We want a wooden truck with a working digger on its back for children over three, sold through toy shops and nurseries. A child should push it round the floor, dig up dry beans or sand, swing the load anywhere round the truck and tip it out. There is no battery. It should show the natural colours of its wood, with no paint. Plan on 2,000 a year. It has to cost us about €30 to make, and there is no money for tooling that only this toy would use.

To fit the nursery shelves, the truck can be up to 280 mm long from tail to bumper, and 100 mm wide with the arm lying along it. Keep it under 700 g so that a child can carry it. The scoop should take at least 30 ml. The arm must stay where it's left, even with a full scoop, and still move with a light push of 1 to 5 N at the scoop. I'd like the truck to stay upright when a child digs off the side with one hand.

It will live in heated rooms that are dry in winter and damp in summer. A parent can adjust something once or twice a year, but nothing should seize. Children will lean on the top of the truck or the digger with about 200 N. It must also pass EN 71-1: small pieces stay on under a 90 N pull, and nothing breaks under a 110 N press. Younger brothers and sisters will be around, so nothing small may work loose.

---

## What the child does to it

A full scoop of sand weighs about 0.5 N. With the arm level and straight, that load hangs some 270 mm from the boom's foot: 0.5 × 0.27 = 0.14 Nm. The arm itself adds about 0.15 Nm, so the foot must hold 0.29 Nm. The elbow needs about 0.15 Nm and the bucket's pivot 0.025 Nm.

The other cases are the 200 N lean, the 90 N pull, the 110 N press, and wood that shrinks and swells with the seasons.

## Fitting a digger on a narrow truck

The excavator turns on the rear bed, behind the truck's cab. An axle on each side of the swivel, 23 mm behind it and 28 mm ahead, keeps the house's weight between wheels. A third axle carries the nose.

| Choice | Taken | Alternative | Why the alternative loses |
|---|---|---|---|
| Body width | 44 mm with 21 mm wheels, so 98.6 mm over the peg heads | 56 mm with 15 mm wheels, as wide overall | about 90 g more ash for 30 g less cherry, which takes it past 700 g |
| Body build | one profile from one plank | bed, cab and hood glued end to end | a lean on the cab bends the 17.5 mm deep dip behind it to about 2 MPa; that is easy along the grain, but a poor load for end-grain glue |
| Wheels | each free on a fixed peg | pairs fixed to turning axles | paired wheels drag lengthwise in every turn, on top of the sideways skid of three fixed axles |
| Elbow | two 14 mm bars side by side | dipper in a fork with 10 mm cheeks | the slot in the house grows by 20.5 mm and its far face moves from 42.5 to 63 mm off centre, past the 50 mm allowed |
| Arm friction | screw and rubber ring | screw on bare wood | 28.5 mm of wood shrinks about 0.34 mm (0.3% per point of moisture, four points), and the clamping force goes |

## A roof on one post

The cab is open at the front and sides, so the roof hangs on its back post. The plank's grain runs lengthwise, which is across that post. A 200 N lean 34 mm ahead of its middle gives 200 × 34 / (44 × 13.9² / 6) = 4.8 MPa, close to what ash bears across its grain. The doors are therefore structural. Each is glued to post, hood and roof, and stands on the running board.

## A house that turns all the way round

The house turns on an 11.5 mm maple pin in a 12 mm bore, and rests on a fixed 40 mm disc. The disc is almost as wide as the bed's flat top, because the outstretched arm tips the house onto its rim. The pin's shoulder seats on the bed and leaves 0.8 mm under its head. Damp takes about 0.3 mm of that. The house passes the back of the truck's cab with about 13 mm to spare.

## Joints that hold and still move

At the boom's foot an M4 screw presses the boom against the centre block through a rubber ring squeezed by 0.85 mm. I estimate 100 N and 0.37 Nm. A 0.5 mm relief in the block keeps the contact away from the screw, where friction has more lever. The nut is shut in, so a hexagonal pocket holds it on all six flats. A 3 mm key reaches the screw through the house's far side.

The elbow works the same way, with a 0.7 mm squeeze and an estimated 0.2 Nm. The bucket has an 8 mm wooden pin with two small rubber rings that drag in the dipper's eye, for about 0.08 Nm.

The boom travels from about 35° below level to 111° above, where it lies on a slope in the house. The bucket turns through 210° between two flats in its core. Its scoop is about 860 mm² in side view and 42 mm wide, which makes 36 ml.

## Woods, cutters and grain

At 2,000 a year, with no special tooling, everything is routed or turned. Colour comes from the choice of wood. Rosewood and teak go only into small pieces.

| Piece | Material | Process and what it asks |
|---|---|---|
| Body | ash | routed from both faces; the profile's inside corners 5 mm or more |
| Fenders | oak | routed; flat glue face, grain along the step |
| Doors | maple | routed from 4 mm board; rounded window corners |
| Bumper | rosewood | routed strip; round-cornered tenon |
| Wheels | cherry | turned, with shallow rings |
| Axle pegs | beech | turned; shoulder sets the depth |
| Swivel pin | maple | turned; shoulder sets the depth |
| Turntable | beech | turned and drilled |
| Centre block | walnut | routed, drilled; hexagon broached |
| Operator cab | beech | routed, with the grain at 45° |
| Far house side | rosewood | routed and drilled |
| Exhaust | teak | turned rod |
| Boom, dipper | mahogany | routed, grain lengthwise |
| Collars | maple | turned; same broach as the block |
| Bucket core | beech | routed and notched |
| Bucket cheeks | rosewood | routed, both alike |
| Bucket pin | beech | turned and grooved |

The pieces are drum-sanded and clear-varnished, with glue faces, friction faces and bores left bare. The bucket pin gets no varnish.

Bought parts are two M4 × 40 socket screws, two M4 lock nuts, two rubber rings 6 × 3, two rings 6 × 1.5 and seven 6 × 25 beech dowels.

## Putting it together

1. Glue dowels, fenders, doors and bumper to the body.
2. Put each wheel on its peg and glue the peg in up to its shoulder.
3. Roll the rings onto the bucket pin. Push it dry through core and dipper, then glue on the cheeks.
4. Press the nut into the centre block, then glue on the operator cab, far side and exhaust.
5. Slide in the boom and fit its ring, collar and screw. Add the dipper at the elbow.
6. Pass the swivel pin through house and turntable. Glue only the pin's end and the disc's underside.
7. Tighten both screws until the level arm holds a full scoop's weight with about a quarter to spare.

## Against the brief

| Target | Verdict |
|---|---|
| 280 mm long | met: 258 mm |
| 100 mm wide | met: 98.6 mm |
| Under 700 g | 654 g as modelled, without the stronger elbow and house; to be weighed, as wood's density can vary by a tenth |
| 30 ml scoop | met: 36 ml, with the mouth level; that needs the dipper to hang about 47° or more below level |
| Swing the load all round | missed with a full scoop: the house turns all round with the arm raised, but over the truck's cab the scoop can't be held level and spills; a full one goes from side to side round the tail; a longer boom would clear the cab, but the truck needs a shorter arm to stay upright: which does the buyer put first? |
| Arm holds a full scoop | 0.37 Nm against 0.29 at the foot, 0.2 against 0.15 at the elbow, 0.08 against 0.025 at the bucket; to be tested |
| 1 to 5 N at the scoop | missed at the extremes: lowering the outstretched arm takes (0.37 − 0.15) / 0.27 = 0.8 N, and lifting with the bucket folded within 80 mm of the foot takes over 5 N; more friction mends one end and worsens the other: will this span do for the buyer? |
| Upright when digging sideways | missed at full reach |
| 200 N lean | body: to be tested with its doors on; operator's canopy about 7 MPa, axle pegs up to about 85 MPa; to be tested; arm: still to be worked out with the bucket on the floor, where the elbow stands higher than the canopy |
| 90 N pull | pegs 0.2 MPa and exhaust 0.4 MPa in the glue; to be tested |
| 110 N press | canopy about 4 MPa; to be tested; elbow and house's far side: missed sideways |
| Dry winters, damp summers | to be tested: nothing should seize, but after a dry winter the screws need the key before the level arm holds a full scoop again |
| Nothing small works loose | small pieces are glued, shut in, or held by a screw in a lock nut; to be tested |
| Natural colours | met: clear varnish only |
| €30 | not costed, which must be done before release; served by stock fasteners, one collar design used three times, one broach and no moulds; the stronger elbow adds a second collar design, and a second broach unless the foot takes the thicker screw too |

**Tipping.** The wheels are 21 mm wide, about all that the 100 mm allows, and bear 42.5 mm off centre. With the empty arm straight out to the side, the centre of mass is about 28.5 mm out, so the truck stands. A 0.5 N push down on the scoop at full reach adds 0.5 × (290 − 42.5) = 124 Nmm against 6.4 × 14 = 90 Nmm, and it tips; 15 mm wheels would leave only about 40 Nmm against it. I estimate that it stands with a full scoop up to 230 mm out. A counterweight would cost mass and change the house, so the arm must be shortened, by a length still to be worked out, until the truck stands at full reach under the push that lowers the arm: 0.8 N now, where a full scoop weighs 0.5 N. As it is, the child's other hand has to steady it.

The wide wheels also bend their pegs more. With the house turned, a 200 N lean on the canopy's front corner can stand over the outer edge of one rear wheel, 20.5 mm from the body. Each peg is therefore 7.9 mm thick where it enters the body, for 200 × 20.5 / (π × 7.9³ / 32) = 85 MPa, where beech bears about 100 along its grain, so there is little to spare; at 5.9 mm it would be 203 MPa.

**Canopy.** Its pillar is 14 mm thick. At 8 mm, a 200 N lean on the front edge would give about 21 MPa, where slanted beech bears perhaps 13 to 20; at 14 mm it gives 21 × (8 / 14)² = 7 MPa. The roof is 10.5 mm deep where it leaves the pillar, for 200 × 11 / (20 × 10.5² / 6) = 6 MPa.

**Elbow.** Bars side by side on one screw are weak sideways. About 50 N sideways at the bucket's pin would dent the wood and bend the screw, though the collars stay on. It must bear 110 N, which takes a thicker screw and broader bar ends and collars, to be worked out. That push also prises the house's far side outward at the slot's mouth, with about 110 × 243 / 22 = 1,200 N. A short glued web and two dowels behind the boom won't hold that, so this joint must be made stronger too.

**House and cab.** A 5 mm gap could pinch a finger as the house swings. The truck's cab and nose therefore sit 8 mm further forward than the house needs, for a gap of 13 mm that lets a finger go.

The shorter arm, the stronger elbow and the stronger house are not in the model below yet; all three must be made before it is released.

design.py (build123d, millimetres) builds the pieces and their assembly, and ends with product, the parts list, where each made piece names the folder of its shop programs. Its other words: bodies: what moves as one, the first standing still; joins: how the copies of a body hold; joints: a tree, each at 0 in the pose drawn; after: joints that move first; holds_by: the pair that keeps a setting, or hand, or load; stops: copies that meet at the end of a range; rolls: how it runs on the floor; order: each copy with the way it comes from, and how far; show: about six seconds of the product at work; along: threaded on before the wire is fixed; carries: the load of its use; yearly: how many are made in a year; spec: the ratings, loads, sizes and flows of such a product.

FILE: design.py
"""Wooden excavator truck: a six-wheeled push toy with a slewing house, a boom, a dipper and a bucket."""
import math

from build123d import *


# Outlines are side views: corners are (forward, up, corner radius), circles are (forward, up, radius).
INCH = 25.4
EASE = 1  # edge radius of the small boards
GLUE_GAP = 0.1  # on the diameter of a glued pin
PIN_CHAMFER = 0.5

# Wheels and pegs
WHEEL_D, WHEEL_W, WHEEL_EDGE = 42, 21, 1.5  # wide, against tipping sideways
WHEEL_BORE, PEG_JOURNAL = 10.3, 9.5
BOSS_D, BOSS_H = 14, 0.8  # keeps the wheel's rim off the body
WHEEL_RINGS = [(15.5, INCH / 8, 0.7), (12, INCH / 8, 1), (8.3, INCH / 4, 0.4)]  # ring radius, cove diameter, depth
WHEEL_PLAY = 0.25  # each side
PEG_HOLE, PEG_IN = 8, 16  # thick, as a lean on the turned canopy can stand over one wheel
PEG_JOURNAL_L = WHEEL_W + BOSS_H + 2 * WHEEL_PLAY  # its shoulder seats on the body and sets the play
PEG_HEAD_D, PEG_HEAD_RIM, PEG_HEAD_H = 13, 1.5, 5
AXLE_Z = WHEEL_D / 2
AXLE_X = (39, 90, 216)

# Body: origin on the floor under the tail
BODY_W, BODY_EDGE = 44, 1.5
SILL_Z, BED_Z, NOSE_X, CHIN_Z = 13, 51.5, 253, 26
BED = [(139.5, 30.5, 6), (111.5, 30.5, 9), (111.5, BED_Z, 2), (0, BED_Z, 2), (0, 34.5, 2), (15.5, 34.5, 6)]
UNDERSIDE = [(30, SILL_Z, 8), (230, SILL_Z, 10), (246, CHIN_Z, 6)]  # behind the wheels
HOOD = [(NOSE_X, CHIN_Z, 2), (NOSE_X, 64, 8), (188, 73.5, 3)]
FOOTWELL = [(188, 36, 5), (176, 36, 5), (176, 48, 3), (165, 48, 5)]
SEAT_BACK = [(165, 69, 3.5), (156, 69, 5), (156, 86, 5)]
ROOF = [(190.5, 88, 2), (183, 96, 12), (166, 98, 80), (142.5, 94.5, 8)]  # its back clears the swinging house by a finger
PROFILE = BED + UNDERSIDE + HOOD + FOOTWELL + SEAT_BACK + ROOF
DOME_X, DOME_TOP, DOME_R, DOME_REACH = 166, 98, 90, 28  # the roof is also crowned from door to door

# Stock beech dowels
DOWEL_D, DOWEL_L, DOWEL_CHAMFER, DOWEL_FLUTES, FLUTE_R = 6, 25, 1, 12, 0.4
FENDER_DOWEL_IN, HOUSE_DOWEL_IN = 7, 10  # how far they reach into the outer piece
GLUE_ROOM = 0.5  # under the end of a pin in a blind hole

# Fenders: origin on the floor under the front axle
FENDER_T, FENDER_EDGE = 11, 1.5
STEP_LOW, STEP_Z, STEP_END, WING_Z, WING_SLOPE = 14.5, 31, -38, 54, 41
ARCH_R, ARCH_SLOPE = 24, 58
FENDER_FRONT = NOSE_X - AXLE_X[2]
WING_X = STEP_END + (WING_Z - STEP_Z) / math.tan(math.radians(WING_SLOPE))
ARCH_PEAK = AXLE_Z + ARCH_R / math.cos(math.radians(ARCH_SLOPE))
ARCH_RUN = 1 / math.tan(math.radians(ARCH_SLOPE))
FENDER = [(-85, STEP_LOW, 3), ((STEP_LOW - ARCH_PEAK) * ARCH_RUN, STEP_LOW, 2), (0, ARCH_PEAK, ARCH_R),
          ((ARCH_PEAK - CHIN_Z) * ARCH_RUN, CHIN_Z, 4), (FENDER_FRONT, CHIN_Z, 2), (FENDER_FRONT, 47.5, 11),
          (20, WING_Z, 55), (WING_X, WING_Z, 30), (STEP_END, STEP_Z, 6), (-85, STEP_Z, 5)]
FENDER_DOWELS = [(-60, 23), (28, 41)]

# Doors: origin at the lower rear corner, which stands on the running board
DOOR_T, DOOR_X, DOOR_L, DOOR_H, DOOR_GAP = 4, 151.5, 47, 60, 0.2
DOOR_KNEE = AXLE_X[2] + STEP_END - DOOR_X - DOOR_GAP
DOOR = [(0, 0, 1.5), (DOOR_KNEE, 0, 6), (DOOR_L, (DOOR_L - DOOR_KNEE) * math.tan(math.radians(WING_SLOPE)), 1.5),
        (DOOR_L, 40, 5), (36, DOOR_H, 3), (2, DOOR_H, 1.5)]
WINDOW = [(12.5, 34, 2.5), (42.5, 34, 1.7), (34, 51.5, 5), (12.5, 51.5, 2.5)]  # front corner rounded

# Bumper: origin under the middle of its back
BUMPER_L, BUMPER_H, BUMPER_T, BUMPER_END_T, BUMPER_END_R = BODY_W + 2 * FENDER_T, 11, 5, 3, 2
TENON = [(0, 13, 3.5), (-6, 10, 3.5), (-6, -10, 3.5), (0, -13, 3.5)]  # in plan; let into the nose from below
MORTISE_TOP = Plane((NOSE_X, CHIN_Z + BUMPER_H, BODY_W / 2), x_dir=(1, 0, 0), z_dir=(0, -1, 0))

# Turntable and swivel pin
SWIVEL_X, TURNTABLE_D, TURNTABLE_H = 62, 40, 13
SWIVEL_HOLE, SWIVEL_IN, SWIVEL_BORE, SWIVEL_JOURNAL = 10, 20, 12, 11.5
SWIVEL_PLAY = 0.8  # under the head, set by the journal's shoulder on the bed; damp swells the block by 0.3
TURNTABLE_BORE = SWIVEL_JOURNAL + GLUE_GAP  # the pin centres the disc while its glue sets
SWIVEL_HEAD_D, SWIVEL_HEAD_H = 18, 8

# Boom's foot and elbow: a screw in a lock nut presses wood on wood, sprung by a rubber ring under its collar
SCREW_D, SCREW_L, SCREW_HEAD_D, SCREW_HEAD_H, SCREW_KEY = 4, 40, 7, 4, 3  # ISO 4762, 12.9; the bars turn on its plain shank
NUT_AF, NUT_H, NUT_HEX_H, NUT_CAP_D = 7, 5, 3.2, 6.6  # ISO 10511
SCREW_HOLE, NUT_POCKET = 4.2, NUT_AF + 0.1
COLLAR_D, COLLAR_T = 15, 8
COLLAR_FLOOR = COLLAR_T - NUT_H  # under the hexagonal pocket, which keys a nut or sinks a screw's head
RING_BORE, SPRING_CORD = 6, 3  # stock O-rings of NBR, 70 Shore
FOOT_SQUEEZE, ELBOW_SQUEEZE = 0.85, 0.7  # set by key to 0.37 and 0.2 Nm; the level, loaded arm needs 0.29 and 0.15
SEAT_D, COLLAR_GAP = 13, 0.5  # the elbow ring's seat in the dipper, and the travel left to its collar
ELBOW_SEAT = SPRING_CORD - ELBOW_SQUEEZE - COLLAR_GAP
FOOT_RELIEF = 0.5  # in the block, so that only the rim of the boom's foot rubs

# Bucket's pivot: a pin glued in the cheeks alone; two rings in its grooves drag in the dipper's eye with 0.08 Nm
PIN_D = 8
PIN_HOLE = PIN_D + GLUE_GAP
EYE_D, SIDE_PLAY, LEAD_IN_D = 8.4, 0.25, 9.5
DRAG_CORD, GROOVE_W, GROOVE_PITCH = 1.5, 2, 7  # squeezed by a fifth

# Boom and dipper: origin at the pin that each swings on
BAR_T = 14
BOOM_L, BOOM_END_R = 110, 7.5
BOOM = [(0, 0, BOOM_END_R), (BOOM_L, 0, BOOM_END_R), (58, 3, 14)]
FOOT_R, FOOT_BLEND = 10, 6  # the boss round the foot's eye
DIPPER_L = 123
DIPPER = [(-15.5, -3.5, 6), (20, 28.5, 40), (DIPPER_L, 0, 9), (6, -9, 20)]

# House: origin on the swivel axis, at the top of the turntable
CAB_T, BLOCK_T, SIDE_T, BLOCK_H, BLOCK_BACK = 20, 20, 18, 26, -16
SLOT_W = BAR_T + 2 * SIDE_PLAY
SWIVEL_JOURNAL_L = TURNTABLE_H + BLOCK_H + SWIVEL_PLAY
CAB = [(-22.5, 0, 6), (57.5, 0, 5), (60.5, 14, 14), (51, 24.5, 1.5), (49.5, 6.5, 4), (37.5, 6.5, 5), (33.5, 19, 2.5),
       (28.5, 21.4, 5), (28.5, 54, 4), (39.5, 55, 2), (39.5, 60.5, 2), (28, 65.5, 25), (15, 64.5, 6), (13, 24.5, 4), (-25.5, 22.5, 7),
       (-27, 10, 18)]
CANOPY_TOP = (32, 63)  # where a hand presses
CAB_GRAIN = 45  # slanted, not level, which about doubles what the slender pillar bears
BLOCK = [(BLOCK_BACK, 0, 3), (32, 0, 10), (32, BLOCK_H, 10), (BLOCK_BACK, BLOCK_H, 2)]
WEB = [(BLOCK_BACK, 0, 0), (8.5, 0, 0), (8.5, 16.5, 6), (3, BLOCK_H, 0), (BLOCK_BACK, BLOCK_H, 0)]  # the raised boom lies on its slope
FOOT_PIN, HOUSE_DOWEL, WEB_DOWEL = (20, 12), (-10.5, 8), (2, 12)
NUT_DEPTH, TIP_ROOM = 5.5, 3  # the foot's nut is keyed on all six flats in the block, and shut in by the cab
COLLAR_HOLE = COLLAR_D + 0.5  # in the far side: it steadies the foot's collar and lets the key in
EXHAUST_X, EXHAUST_HOLE, EXHAUST_TOP = -11, 8, 37.5
EXHAUST_L = 23  # 9 of it in the deck

# Bucket: origin at its pin, with its mouth down
BUCKET_W, CHEEK_T = 54, 6
CORE_W = BUCKET_W - 2 * CHEEK_T
LIP = (56, -18.5, 2)
BUCKET = [(0, 0, 7), LIP, (29.5, 21.5, 7)]
SCOOP = [(33, -31, 0), (59, -31, 0), (30.5, 24.5, 5), (12, 11, 7)]  # holds 36 ml inside walls of 4 to 6
NOTCH_DEPTH, NOTCH_LEAN = 9.5, 30  # the notch's two floors, on which the dipper stops: from the pin, and the angle between

SWING, BOOM_ANGLE, DIPPER_ANGLE = -113.5, 35, -76
BUCKET_PIN_Z = (BED_Z + TURNTABLE_H + FOOT_PIN[1] + BOOM_L * math.sin(math.radians(BOOM_ANGLE))
                + DIPPER_L * math.sin(math.radians(DIPPER_ANGLE)))
BUCKET_ANGLE = math.degrees(math.asin((LIP[2] - BUCKET_PIN_Z) / math.hypot(*LIP[:2])) - math.atan2(LIP[1], LIP[0]))

STANDING = (Align.CENTER, Align.CENTER, Align.MIN)


def rounded(corners):
    """A face inside a polygon that has a radius at each corner."""
    with BuildSketch(mode=Mode.PRIVATE) as sketch:
        Polygon(*[corner[:2] for corner in corners], align=None)
        for x, y, radius in corners:
            if radius:
                fillet(vertices().sort_by_distance((x, y, 0))[0], radius)
    return sketch.sketch


def wrapped(circles):
    """A face inside the tangents round circles that are listed anticlockwise."""
    touch = []
    for (x0, y0, r0), (x1, y1, r1) in zip(circles, circles[1:] + circles[:1]):
        run = Vector(x1 - x0, y1 - y0)
        out = run.normalized().rotate(Axis.Z, -math.degrees(math.acos((r0 - r1) / run.length)))
        touch.append((Vector(x0, y0) + out * r0, Vector(x1, y1) + out * r1))
    with BuildSketch(mode=Mode.PRIVATE) as sketch:
        with BuildLine():
            for (start, end), (onward, _) in zip(touch, touch[1:] + touch[:1]):
                Line(start, end)
                TangentArc(end, onward, tangent=end - start)
        make_face()
    return sketch.sketch


def board(outline, thickness, radius=0, sides=(0, -1)):
    """A board that lies on z = 0, with the edges of its lower (0) and upper (-1) side rounded."""
    with BuildPart(mode=Mode.PRIVATE) as part:
        extrude(outline, thickness, dir=(0, 0, 1))
        if radius:
            fillet([edge for side in sides for edge in edges().group_by(Axis.Z)[side]], radius)
    return part.part


def rod(diameter, length):
    with BuildPart(mode=Mode.PRIVATE) as part:
        Cylinder(diameter / 2, length, align=STANDING)
        chamfer(edges().filter_by(GeomType.CIRCLE), PIN_CHAMFER)
    return part.part


def o_ring(cord):
    with BuildPart(mode=Mode.PRIVATE) as part:
        Torus((RING_BORE + cord) / 2, cord / 2)
    return part.part


def bumper_plan():
    half = BUMPER_L / 2
    with BuildSketch(mode=Mode.PRIVATE) as plan:
        with BuildLine():
            Polyline((BUMPER_END_T, half), (0, half), *[corner[:2] for corner in TENON], (0, -half), (BUMPER_END_T, -half))
            ThreePointArc((BUMPER_END_T, -half), (BUMPER_T, 0), (BUMPER_END_T, half))
        make_face()
        fillet(vertices().group_by(Axis.X)[-1], BUMPER_END_R)
        for x, y, radius in TENON:
            fillet(vertices().sort_by_distance((x, y, 0))[0], radius)
    return plan.sketch


def make_body():
    with BuildPart() as body:
        add(board(rounded(PROFILE), BODY_W, BODY_EDGE))
        with BuildPart(mode=Mode.SUBTRACT):
            with Locations((DOME_X, DOME_TOP - DOME_R, BODY_W / 2)):
                Box(2 * DOME_REACH, 2 * DOME_R, 2 * BODY_W, align=(Align.CENTER, Align.MIN, Align.CENTER))
                Sphere(DOME_R, mode=Mode.SUBTRACT)
        with Locations([(x, AXLE_Z) for x in AXLE_X]):
            Hole(PEG_HOLE / 2)
        with Locations([(AXLE_X[2] + x, z) for x, z in FENDER_DOWELS]):
            Hole(DOWEL_D / 2)
        with Locations(Plane((SWIVEL_X, BED_Z, BODY_W / 2), z_dir=(0, 1, 0))):
            Hole(SWIVEL_HOLE / 2, SWIVEL_IN + GLUE_ROOM)
        with BuildSketch(MORTISE_TOP):
            add(bumper_plan())
        extrude(amount=2 * BUMPER_H, mode=Mode.SUBTRACT)
    return body.part


def make_right_fender():
    with BuildPart() as fender:
        add(board(rounded(FENDER), FENDER_T, FENDER_EDGE, sides=[-1]))
        with Locations(FENDER_DOWELS):
            Hole(DOWEL_D / 2, FENDER_DOWEL_IN + GLUE_ROOM)
    return fender.part


def make_left_fender():
    return mirror(make_right_fender(), Plane.XY)


def make_right_door():
    with BuildPart() as door:
        add(board(rounded(DOOR), DOOR_T, EASE, sides=[-1]))
        extrude(rounded(WINDOW), DOOR_T, mode=Mode.SUBTRACT)
    return door.part


def make_left_door():
    return mirror(make_right_door(), Plane.XY)


def make_bumper():
    with BuildPart() as bumper:
        add(board(bumper_plan(), BUMPER_H, EASE))
    return bumper.part


def make_wheel():
    with BuildPart() as wheel:
        Cylinder(WHEEL_D / 2, WHEEL_W, align=STANDING)
        fillet(edges().filter_by(GeomType.CIRCLE), WHEEL_EDGE)
        with BuildSketch():
            Circle(BOSS_D / 2)
        extrude(amount=-BOSS_H)
        for radius, cove, depth in WHEEL_RINGS:
            with Locations((0, 0, WHEEL_W + cove / 2 - depth)):
                Torus(radius, cove / 2, mode=Mode.SUBTRACT)
        Hole(WHEEL_BORE / 2)
    return wheel.part


def make_axle_peg():
    journal, head = PEG_JOURNAL / 2, PEG_HEAD_D / 2
    with BuildPart() as peg:
        with BuildSketch(Plane.XZ):
            with BuildLine():
                Polyline((0, PEG_HEAD_H), (0, -PEG_JOURNAL_L), (journal, -PEG_JOURNAL_L), (journal, 0), (head, 0), (head, PEG_HEAD_RIM))
                TangentArc((0, PEG_HEAD_H), (head, PEG_HEAD_RIM), tangent=(1, 0))
            make_face()
        revolve(axis=Axis.Z)
        with BuildSketch(Plane.XY.offset(-PEG_JOURNAL_L)):
            Circle((PEG_HOLE - GLUE_GAP) / 2)
        extrude(amount=-PEG_IN)
        chamfer(edges().group_by(Axis.Z)[0], PIN_CHAMFER)
    return peg.part


def make_turntable():
    with BuildPart() as disc:
        add(rod(TURNTABLE_D, TURNTABLE_H))
        Hole(TURNTABLE_BORE / 2)
    return disc.part


def make_swivel_pin():
    with BuildPart() as pin:
        Cylinder(SWIVEL_HEAD_D / 2, SWIVEL_HEAD_H, align=STANDING)
        fillet(edges().group_by(Axis.Z)[-1], EASE)
        with BuildSketch():
            Circle(SWIVEL_JOURNAL / 2)
        extrude(amount=-SWIVEL_JOURNAL_L)
        with BuildSketch(Plane.XY.offset(-SWIVEL_JOURNAL_L)):
            Circle((SWIVEL_HOLE - GLUE_GAP) / 2)
        extrude(amount=-SWIVEL_IN)
        chamfer(edges().group_by(Axis.Z)[0], PIN_CHAMFER)
    return pin.part


def make_centre_block():
    with BuildPart() as block:
        add(board(rounded(BLOCK), BLOCK_T))
        with BuildSketch(Plane.XY.offset(BLOCK_T)):
            add(rounded(WEB))
            add(rounded(BLOCK), mode=Mode.INTERSECT)
        extrude(amount=SLOT_W)
        with Locations(FOOT_PIN):
            Hole(SCREW_HOLE / 2)
        with Locations((*FOOT_PIN, BLOCK_T)):
            Hole(SEAT_D / 2, FOOT_RELIEF)
        with BuildSketch():
            with Locations(FOOT_PIN):
                RegularPolygon(NUT_POCKET / 2, 6, major_radius=False)
        extrude(amount=NUT_DEPTH, mode=Mode.SUBTRACT)
        with Locations(HOUSE_DOWEL):
            Hole(DOWEL_D / 2)
        with Locations((*WEB_DOWEL, BLOCK_T + SLOT_W)):
            Hole(DOWEL_D / 2, DOWEL_L - HOUSE_DOWEL_IN + GLUE_ROOM)
        with Locations(Plane((0, BLOCK_H, BLOCK_T / 2), z_dir=(0, 1, 0))):
            Hole(SWIVEL_BORE / 2)
    return block.part


def make_operator_cab():
    with BuildPart() as cab:
        add(board(rounded(CAB), CAB_T, EASE))
        with Locations((*FOOT_PIN, CAB_T)):
            Hole(DOWEL_D / 2, TIP_ROOM)
        with Locations((*HOUSE_DOWEL, CAB_T)):
            Hole(DOWEL_D / 2, HOUSE_DOWEL_IN + GLUE_ROOM)
        with Locations(Plane((EXHAUST_X, EXHAUST_TOP, CAB_T / 2), z_dir=(0, 1, 0))):
            Hole(EXHAUST_HOLE / 2, EXHAUST_L)
    return cab.part


def make_house_side():
    with BuildPart() as side:
        add(board(rounded(BLOCK), SIDE_T, EASE, sides=[-1]))
        with Locations(FOOT_PIN):
            Hole(COLLAR_HOLE / 2)
        with Locations(HOUSE_DOWEL, WEB_DOWEL):
            Hole(DOWEL_D / 2, HOUSE_DOWEL_IN + GLUE_ROOM)
    return side.part


def make_exhaust():
    return rod(EXHAUST_HOLE - GLUE_GAP, EXHAUST_L)


def make_boom():
    with BuildSketch() as outline:
        add(wrapped(BOOM))
        Circle(FOOT_R)
        fillet(vertices().sort_by(Axis.X)[:2], FOOT_BLEND)
    with BuildPart() as boom:
        add(board(outline.sketch, BAR_T, EASE))
        with Locations((0, 0), (BOOM_L, 0)):
            Hole(SCREW_HOLE / 2)
    return boom.part


def make_dipper():
    with BuildPart() as dipper:
        add(board(wrapped(DIPPER), BAR_T, EASE))
        Hole(SCREW_HOLE / 2)
        Hole(SEAT_D / 2, ELBOW_SEAT)
        with Locations((DIPPER_L, 0)):
            Hole(EYE_D / 2)
    return dipper.part


def make_arm_pin():
    with BuildPart() as pin:
        add(rod(PIN_D, BUCKET_W))
        with BuildSketch(Plane.XZ):
            with Locations([((RING_BORE + PIN_D) / 2, (BUCKET_W + side * GROOVE_PITCH) / 2) for side in (-1, 1)]):
                Rectangle(PIN_D, GROOVE_W)
        revolve(axis=Axis.Z, mode=Mode.SUBTRACT)
    return pin.part


def make_collar():
    with BuildPart() as collar:
        add(rod(COLLAR_D, COLLAR_T))
        Hole(SCREW_HOLE / 2)
        with BuildSketch(Plane.XY.offset(COLLAR_T)):
            RegularPolygon(NUT_POCKET / 2, 6, major_radius=False)
        extrude(amount=-NUT_H, mode=Mode.SUBTRACT)
    return collar.part


def make_pivot_screw():
    with BuildPart() as screw:
        Cylinder(SCREW_HEAD_D / 2, SCREW_HEAD_H, align=STANDING)
        with BuildSketch():
            Circle(SCREW_D / 2)
        extrude(amount=-SCREW_L)
        chamfer(edges().group_by(Axis.Z)[0], PIN_CHAMFER)
        with BuildSketch(Plane.XY.offset(SCREW_HEAD_H)):
            RegularPolygon(SCREW_KEY / 2, 6, major_radius=False)
        extrude(amount=-SCREW_HEAD_H / 2, mode=Mode.SUBTRACT)
    return screw.part


def make_lock_nut():
    with BuildPart() as nut:
        with BuildSketch():
            RegularPolygon(NUT_AF / 2, 6, major_radius=False)
        extrude(amount=NUT_HEX_H)
        Cylinder(NUT_CAP_D / 2, NUT_H, align=STANDING)
        Hole(SCREW_D / 2)
    return nut.part


def make_spring_ring():
    return o_ring(SPRING_CORD)


def make_friction_ring():
    return o_ring(DRAG_CORD)


def make_bucket_cheek():
    with BuildPart() as cheek:
        add(board(wrapped(BUCKET), CHEEK_T))
        Hole(PIN_HOLE / 2)
    return cheek.part


def make_bucket_core():
    with BuildPart() as core:
        add(board(wrapped(BUCKET) - rounded(SCOOP), CORE_W))
        with Locations((0, 0, CORE_W / 2)):
            for lean in (0, NOTCH_LEAN):
                Box(2 * NOTCH_DEPTH, LIP[0], SLOT_W, rotation=(0, 0, lean), mode=Mode.SUBTRACT)
        with Locations((0, 0, CORE_W)):
            CounterSinkHole(PIN_HOLE / 2, LEAD_IN_D / 2, counter_sink_angle=60)
    return core.part


def make_dowel():
    with BuildPart() as dowel:
        Cylinder(DOWEL_D / 2, DOWEL_L)
        chamfer(edges().filter_by(GeomType.CIRCLE), DOWEL_CHAMFER)
        with PolarLocations(DOWEL_D / 2, DOWEL_FLUTES, start_angle=180 / DOWEL_FLUTES):
            Cylinder(FLUTE_R, DOWEL_L, mode=Mode.SUBTRACT)
    return dowel.part

# Frames: the side views stand upright, with their thickness along -y
UPRIGHT, FLIP = Rot(90, 0, 0), Rot(180, 0, 0)
HOUSE_AT = Pos(SWIVEL_X, 0, BED_Z + TURNTABLE_H) * Rot(0, 0, SWING) * UPRIGHT
BOOM_AT = HOUSE_AT * Pos(*FOOT_PIN, BLOCK_T / 2) * Rot(0, 0, BOOM_ANGLE)
DIPPER_AT = BOOM_AT * Pos(BOOM_L, 0, -BAR_T) * Rot(0, 0, DIPPER_ANGLE - BOOM_ANGLE)
BUCKET_AT = DIPPER_AT * Pos(DIPPER_L, 0, BAR_T / 2) * Rot(0, 0, BUCKET_ANGLE - DIPPER_ANGLE)
WHEELS_AT = [Pos(x, 0, AXLE_Z) * Rot(turn, 0, 0) * Pos(0, 0, BODY_W / 2 + WHEEL_PLAY + BOSS_H)
             for turn in (90, -90) for x in AXLE_X]
COLLARS_AT = [BOOM_AT * Pos(BOOM_L, 0, BAR_T), DIPPER_AT * Pos(0, 0, -COLLAR_GAP) * FLIP,
              BOOM_AT * Pos(0, 0, BAR_T + SPRING_CORD - FOOT_SQUEEZE)]  # the elbow's far and near one, and the foot's
FENDER_DOWEL_Y = BODY_W / 2 + FENDER_DOWEL_IN - DOWEL_L / 2
HOUSE_DOWEL_SET = DOWEL_L / 2 - HOUSE_DOWEL_IN  # from the glue line back to the dowel's middle

if __name__ == "__main__":
    wheel, peg, dowel, cheek = make_wheel(), make_axle_peg(), make_dowel(), make_bucket_cheek()
    collar, screw, nut = make_collar(), make_pivot_screw(), make_lock_nut()
    spring_ring, friction_ring = make_spring_ring(), make_friction_ring()
    assembly = Compound(children=[
        Pos(0, BODY_W / 2, 0) * UPRIGHT * make_body(),  # Body-1
        Pos(AXLE_X[2], -BODY_W / 2, 0) * UPRIGHT * make_right_fender(),  # Right fender-1
        Pos(AXLE_X[2], BODY_W / 2, 0) * UPRIGHT * make_left_fender(),  # Left fender-1
        Pos(DOOR_X, -BODY_W / 2, STEP_Z) * UPRIGHT * make_right_door(),  # Right door-1
        Pos(DOOR_X, BODY_W / 2, STEP_Z) * UPRIGHT * make_left_door(),  # Left door-1
        Pos(NOSE_X, 0, CHIN_Z) * make_bumper(),  # Bumper-1
        *[Pos(AXLE_X[2] + x, side * FENDER_DOWEL_Y, z) * UPRIGHT * dowel for side in (-1, 1) for x, z in FENDER_DOWELS],  # Dowel
        HOUSE_AT * Pos(*HOUSE_DOWEL, HOUSE_DOWEL_SET - BLOCK_T / 2) * dowel,  # Dowel-5
        HOUSE_AT * Pos(*HOUSE_DOWEL, BLOCK_T / 2 + SLOT_W - HOUSE_DOWEL_SET) * dowel,  # Dowel-6
        HOUSE_AT * Pos(*WEB_DOWEL, BLOCK_T / 2 + SLOT_W - HOUSE_DOWEL_SET) * dowel,  # Dowel-7
        *[place * wheel for place in WHEELS_AT],  # Wheel
        *[place * Pos(0, 0, WHEEL_W + WHEEL_PLAY) * peg for place in WHEELS_AT],  # Axle peg
        Pos(SWIVEL_X, 0, BED_Z) * make_turntable(),  # Turntable-1
        Pos(SWIVEL_X, 0, BED_Z + SWIVEL_JOURNAL_L) * make_swivel_pin(),  # Swivel pin-1
        HOUSE_AT * Pos(0, 0, -BLOCK_T / 2) * make_centre_block(),  # Centre block-1
        HOUSE_AT * Pos(0, 0, -BLOCK_T / 2 - CAB_T) * make_operator_cab(),  # Operator cab-1
        HOUSE_AT * Pos(0, 0, BLOCK_T / 2 + SLOT_W) * make_house_side(),  # House side-1
        HOUSE_AT * Pos(EXHAUST_X, EXHAUST_TOP, -(BLOCK_T + CAB_T) / 2) * UPRIGHT * make_exhaust(),  # Exhaust-1
        BOOM_AT * make_boom(),  # Boom-1
        DIPPER_AT * make_dipper(),  # Dipper-1
        *[place * collar for place in COLLARS_AT],  # Collar
        *[place * Pos(0, 0, COLLAR_FLOOR) * screw for place in COLLARS_AT[1:]],  # Pivot screw
        COLLARS_AT[0] * Pos(0, 0, COLLAR_FLOOR) * nut,  # Lock nut-1
        HOUSE_AT * Pos(*FOOT_PIN, NUT_DEPTH - BLOCK_T / 2) * FLIP * nut,  # Lock nut-2
        *[place * Pos(0, 0, (squeeze - SPRING_CORD) / 2) * spring_ring for place, squeeze in zip(COLLARS_AT[1:], (ELBOW_SQUEEZE, FOOT_SQUEEZE))],  # Spring ring
        BUCKET_AT * Pos(0, 0, -CORE_W / 2) * make_bucket_core(),  # Bucket core-1
        *[BUCKET_AT * Pos(0, 0, z) * cheek for z in (-BUCKET_W / 2, CORE_W / 2)],  # Bucket cheek
        BUCKET_AT * Pos(0, 0, -BUCKET_W / 2) * make_arm_pin(),  # Arm pin-1
        *[BUCKET_AT * Pos(0, 0, side * GROOVE_PITCH / 2) * friction_ring for side in (-1, 1)],  # Friction ring
    ])

WOODS = {"Body": "ash", "Right fender": "oak", "Left fender": "oak", "Right door": "maple", "Left door": "maple",
         "Bumper": "rosewood", "Wheel": "cherry", "Axle peg": "beech", "Turntable": "beech", "Swivel pin": "maple",
         "Centre block": "walnut", "Operator cab": "beech", "House side": "rosewood", "Exhaust": "teak",
         "Boom": "mahogany", "Dipper": "mahogany", "Arm pin": "beech", "Collar": "maple",
         "Bucket cheek": "rosewood", "Bucket core": "beech"}
TONES = {"Boom": "#701418", "Dipper": "#66161a", "Wheel": "#dc8c58", "Operator cab": "#cc7c40", "Turntable": "#e6b068",
         "Right fender": "#d09258", "Left fender": "#d09258"}
FAR = HOUSE_AT.z_axis.direction  # along the arm's pins, away from the operator's cab
SIX = range(1, 7)

product = {
    "name": "Wooden excavator truck",
    "yearly": 2000,
    "pieces": {**{name: {"folder": name.lower().replace(" ", "_"), "material": wood, "finish": f"{TONES.get(name, '')} {wood}".strip()}
                  for name, wood in WOODS.items()},
               "Pivot screw": {"bought": f"ISO4762 M{SCREW_D}x{SCREW_L}", "finish": "blackened steel"},
               "Lock nut": {"bought": f"ISO10511 M{SCREW_D}"},
               "Spring ring": {"bought": f"ORING {RING_BORE}x{SPRING_CORD}", "material": "rubber NBR"},
               "Friction ring": {"bought": f"ORING {RING_BORE}x{DRAG_CORD}", "material": "rubber NBR"},
               "Dowel": {"bought": "wood dowel 6 x 25, beech, fluted", "material": "beech", "finish": "beech", "grams": 0.47}},
    "bodies": {"truck": ["Body-1"],
               **{f"wheel {n}": [f"Wheel-{n}"] for n in SIX},
               "house": ["Centre block-1", "Operator cab-1", "House side-1", "Exhaust-1", "Dowel-5", "Dowel-6", "Dowel-7",
                         "Pivot screw-2", "Lock nut-2"],
               "boom": ["Boom-1", "Collar-1", "Lock nut-1", "Pivot screw-1", "Collar-3", "Spring ring-2"],
               "dipper": ["Dipper-1", "Collar-2", "Spring ring-1"],
               "bucket": ["Bucket core-1", "Bucket cheek-1", "Bucket cheek-2", "Arm pin-1", "Friction ring-1", "Friction ring-2"]},
    "joins": [[piece, other, "glue"] for piece, others in {
        "Body-1": ["Right fender-1", "Left fender-1", "Right door-1", "Left door-1", "Bumper-1", "Turntable-1", "Swivel pin-1",
                   "Dowel-1", "Dowel-2", "Dowel-3", "Dowel-4", *[f"Axle peg-{n}" for n in SIX]],
        "Right fender-1": ["Dowel-1", "Dowel-2"],
        "Left fender-1": ["Dowel-3", "Dowel-4"],
        "Bumper-1": ["Right fender-1", "Left fender-1"],
        "Centre block-1": ["Operator cab-1", "House side-1", "Dowel-5", "Dowel-6", "Dowel-7"],
        "Operator cab-1": ["Exhaust-1", "Dowel-5"],
        "House side-1": ["Dowel-6", "Dowel-7"],
        "Boom-1": ["Collar-1"],
        "Bucket core-1": ["Bucket cheek-1", "Bucket cheek-2"],
        "Arm pin-1": ["Bucket cheek-1", "Bucket cheek-2"]}.items() for other in others],
    "joints": [
        *[{"name": f"wheel {n}", "type": "hinge", "on": "truck", "moves": f"wheel {n}", "at": place.position, "axis": [0, 1, 0]}
          for n, place in zip(SIX, WHEELS_AT)],
        {"name": "swing", "type": "hinge", "on": "truck", "moves": "house", "at": HOUSE_AT.position, "axis": [0, 0, 1],
         "after": {"boom": 45}},
        {"name": "boom", "type": "hinge", "on": "house", "moves": "boom", "at": BOOM_AT.position, "axis": FAR,
         "range": [-70, 76], "after": {"elbow": 158.5},  # the floor ends its way down; over an edge it goes further
         "holds_by": ["Boom-1", "Centre block-1"]},
        {"name": "elbow", "type": "hinge", "on": "boom", "moves": "dipper", "at": DIPPER_AT.position, "axis": FAR,
         "range": [-53, 248], "after": {"boom": 30},  # the bucket meets cab or exhaust; both ends shift with the boom
         "holds_by": ["Dipper-1", "Boom-1"]},
        {"name": "bucket", "type": "hinge", "on": "dipper", "moves": "bucket", "at": BUCKET_AT.position, "axis": FAR,
         "range": [-196, 14.5], "after": {"boom": 30}, "holds_by": ["Friction ring-1", "Dipper-1"]}],
    "stops": [{"joint": "boom", "at": 76, "between": ["Boom-1", "Centre block-1"]},
              {"joint": "bucket", "at": -196, "between": ["Bucket core-1", "Dipper-1"]},
              {"joint": "bucket", "at": 14.5, "between": ["Bucket core-1", "Dipper-1"]}],
    # It stands with the empty arm straight out to the side, and with a bucketful up to 230 out; beyond that it tips onto its bucket
    "rolls": {"along": [1, 0, 0], "wheels": [[f"wheel {n}", f"Wheel-{n}"] for n in SIX]},
    "order": [
        {"put": ["Body-1"]},
        {"put": ["Dowel-1", "Dowel-2"], "from": [0, -1, 0], "travel": 25},
        {"put": ["Dowel-3", "Dowel-4"], "from": [0, 1, 0], "travel": 25},
        {"put": ["Right fender-1"], "from": [0, -1, 0], "travel": 20},
        {"put": ["Left fender-1"], "from": [0, 1, 0], "travel": 20},
        {"put": ["Right door-1"], "from": [0, -1, 0], "travel": 20},
        {"put": ["Left door-1"], "from": [0, 1, 0], "travel": 20},
        {"put": ["Bumper-1"], "from": [1, 0, 0], "travel": 20},
        *[{"put": [f"{piece}-{n}" for n in side], "from": [0, way, 0], "travel": 40}
          for side, way in ((SIX[:3], -1), (SIX[3:], 1)) for piece in ("Wheel", "Axle peg")],
        {"group": "pin", "steps": [
            {"put": ["Arm pin-1"]},
            {"put": ["Friction ring-1"], "from": -FAR, "travel": 30},
            {"put": ["Friction ring-2"], "from": FAR, "travel": 30}]},
        {"group": "dipper", "steps": [  # the pin goes in dry, and then locates the cheeks as they are glued on
            {"put": ["Dipper-1"]},
            {"put": ["Bucket core-1"], "from": BUCKET_AT.x_axis.direction, "travel": 40},
            {"put": ["@pin"], "from": FAR, "travel": 60},
            {"put": ["Bucket cheek-1"], "from": -FAR, "travel": 20},
            {"put": ["Bucket cheek-2"], "from": FAR, "travel": 20}]},
        {"group": "excavator", "steps": [  # the house is glued up before the boom goes in
            {"put": ["Centre block-1"]},
            {"put": ["Lock nut-2", "Dowel-5"], "from": -FAR, "travel": 30},
            {"put": ["Dowel-6", "Dowel-7"], "from": FAR, "travel": 35},
            {"put": ["Operator cab-1"], "from": -FAR, "travel": 25},
            {"put": ["House side-1"], "from": FAR, "travel": 25},
            {"put": ["Exhaust-1"], "from": [0, 0, 1], "travel": 60},
            {"put": ["Boom-1"], "from": BOOM_AT.x_axis.direction, "travel": 40},
            *[{"put": [copy], "from": FAR, "travel": 50} for copy in ("Spring ring-2", "Collar-3", "Pivot screw-2", "Collar-1", "Lock nut-1")],
            *[{"put": [copy], "from": -FAR, "travel": 50} for copy in ("@dipper", "Spring ring-1", "Collar-2", "Pivot screw-1")],
            {"put": ["Swivel pin-1"], "from": [0, 0, 1], "travel": 100},
            {"put": ["Turntable-1"], "from": [0, 0, -1], "travel": 40}]},
        {"put": ["@excavator"], "from": [0, 0, 1], "travel": 100}],  # glue only in the bed's hole and under the turntable
    "carries": [{"on": ["Body-1"], "newtons": 200},  # a child leans on it
                {"on": ["Bucket core-1"], "newtons": 0.5}],  # a bucketful of sand
    "spec": {"grams": 654, "loads": [  # the pull and compression tests of EN 71-1
        {"on": "Collar-2", "newtons": 90, "way": -FAR},
        {"on": "Exhaust-1", "newtons": 90, "way": [0, 0, 1]},
        {"on": "Axle peg-1", "newtons": 90, "way": [0, -1, 0]},
        {"on": "Operator cab-1", "newtons": 110, "way": [0, 0, -1], "at": (HOUSE_AT * Pos(*CANOPY_TOP, -(BLOCK_T + CAB_T) / 2)).position}]},
    "show": [
        {"move": {"boom": 24, "elbow": 20}, "seconds": 0.8},
        {"move": {"elbow": -5, "bucket": -170}, "seconds": 1.2},
        {"move": {"boom": 48, "elbow": -15, "bucket": -195}, "seconds": 0.8},
        {"move": {"swing": -66, "roll": 120}, "seconds": 1.2},
        {"move": {"boom": 25, "elbow": 25, "bucket": -40}, "seconds": 1},
        {"move": {"swing": 0, "roll": 0, "bucket": 0}, "seconds": 1},
        {"move": {"boom": 0, "elbow": 0}, "seconds": 0.7}],
}
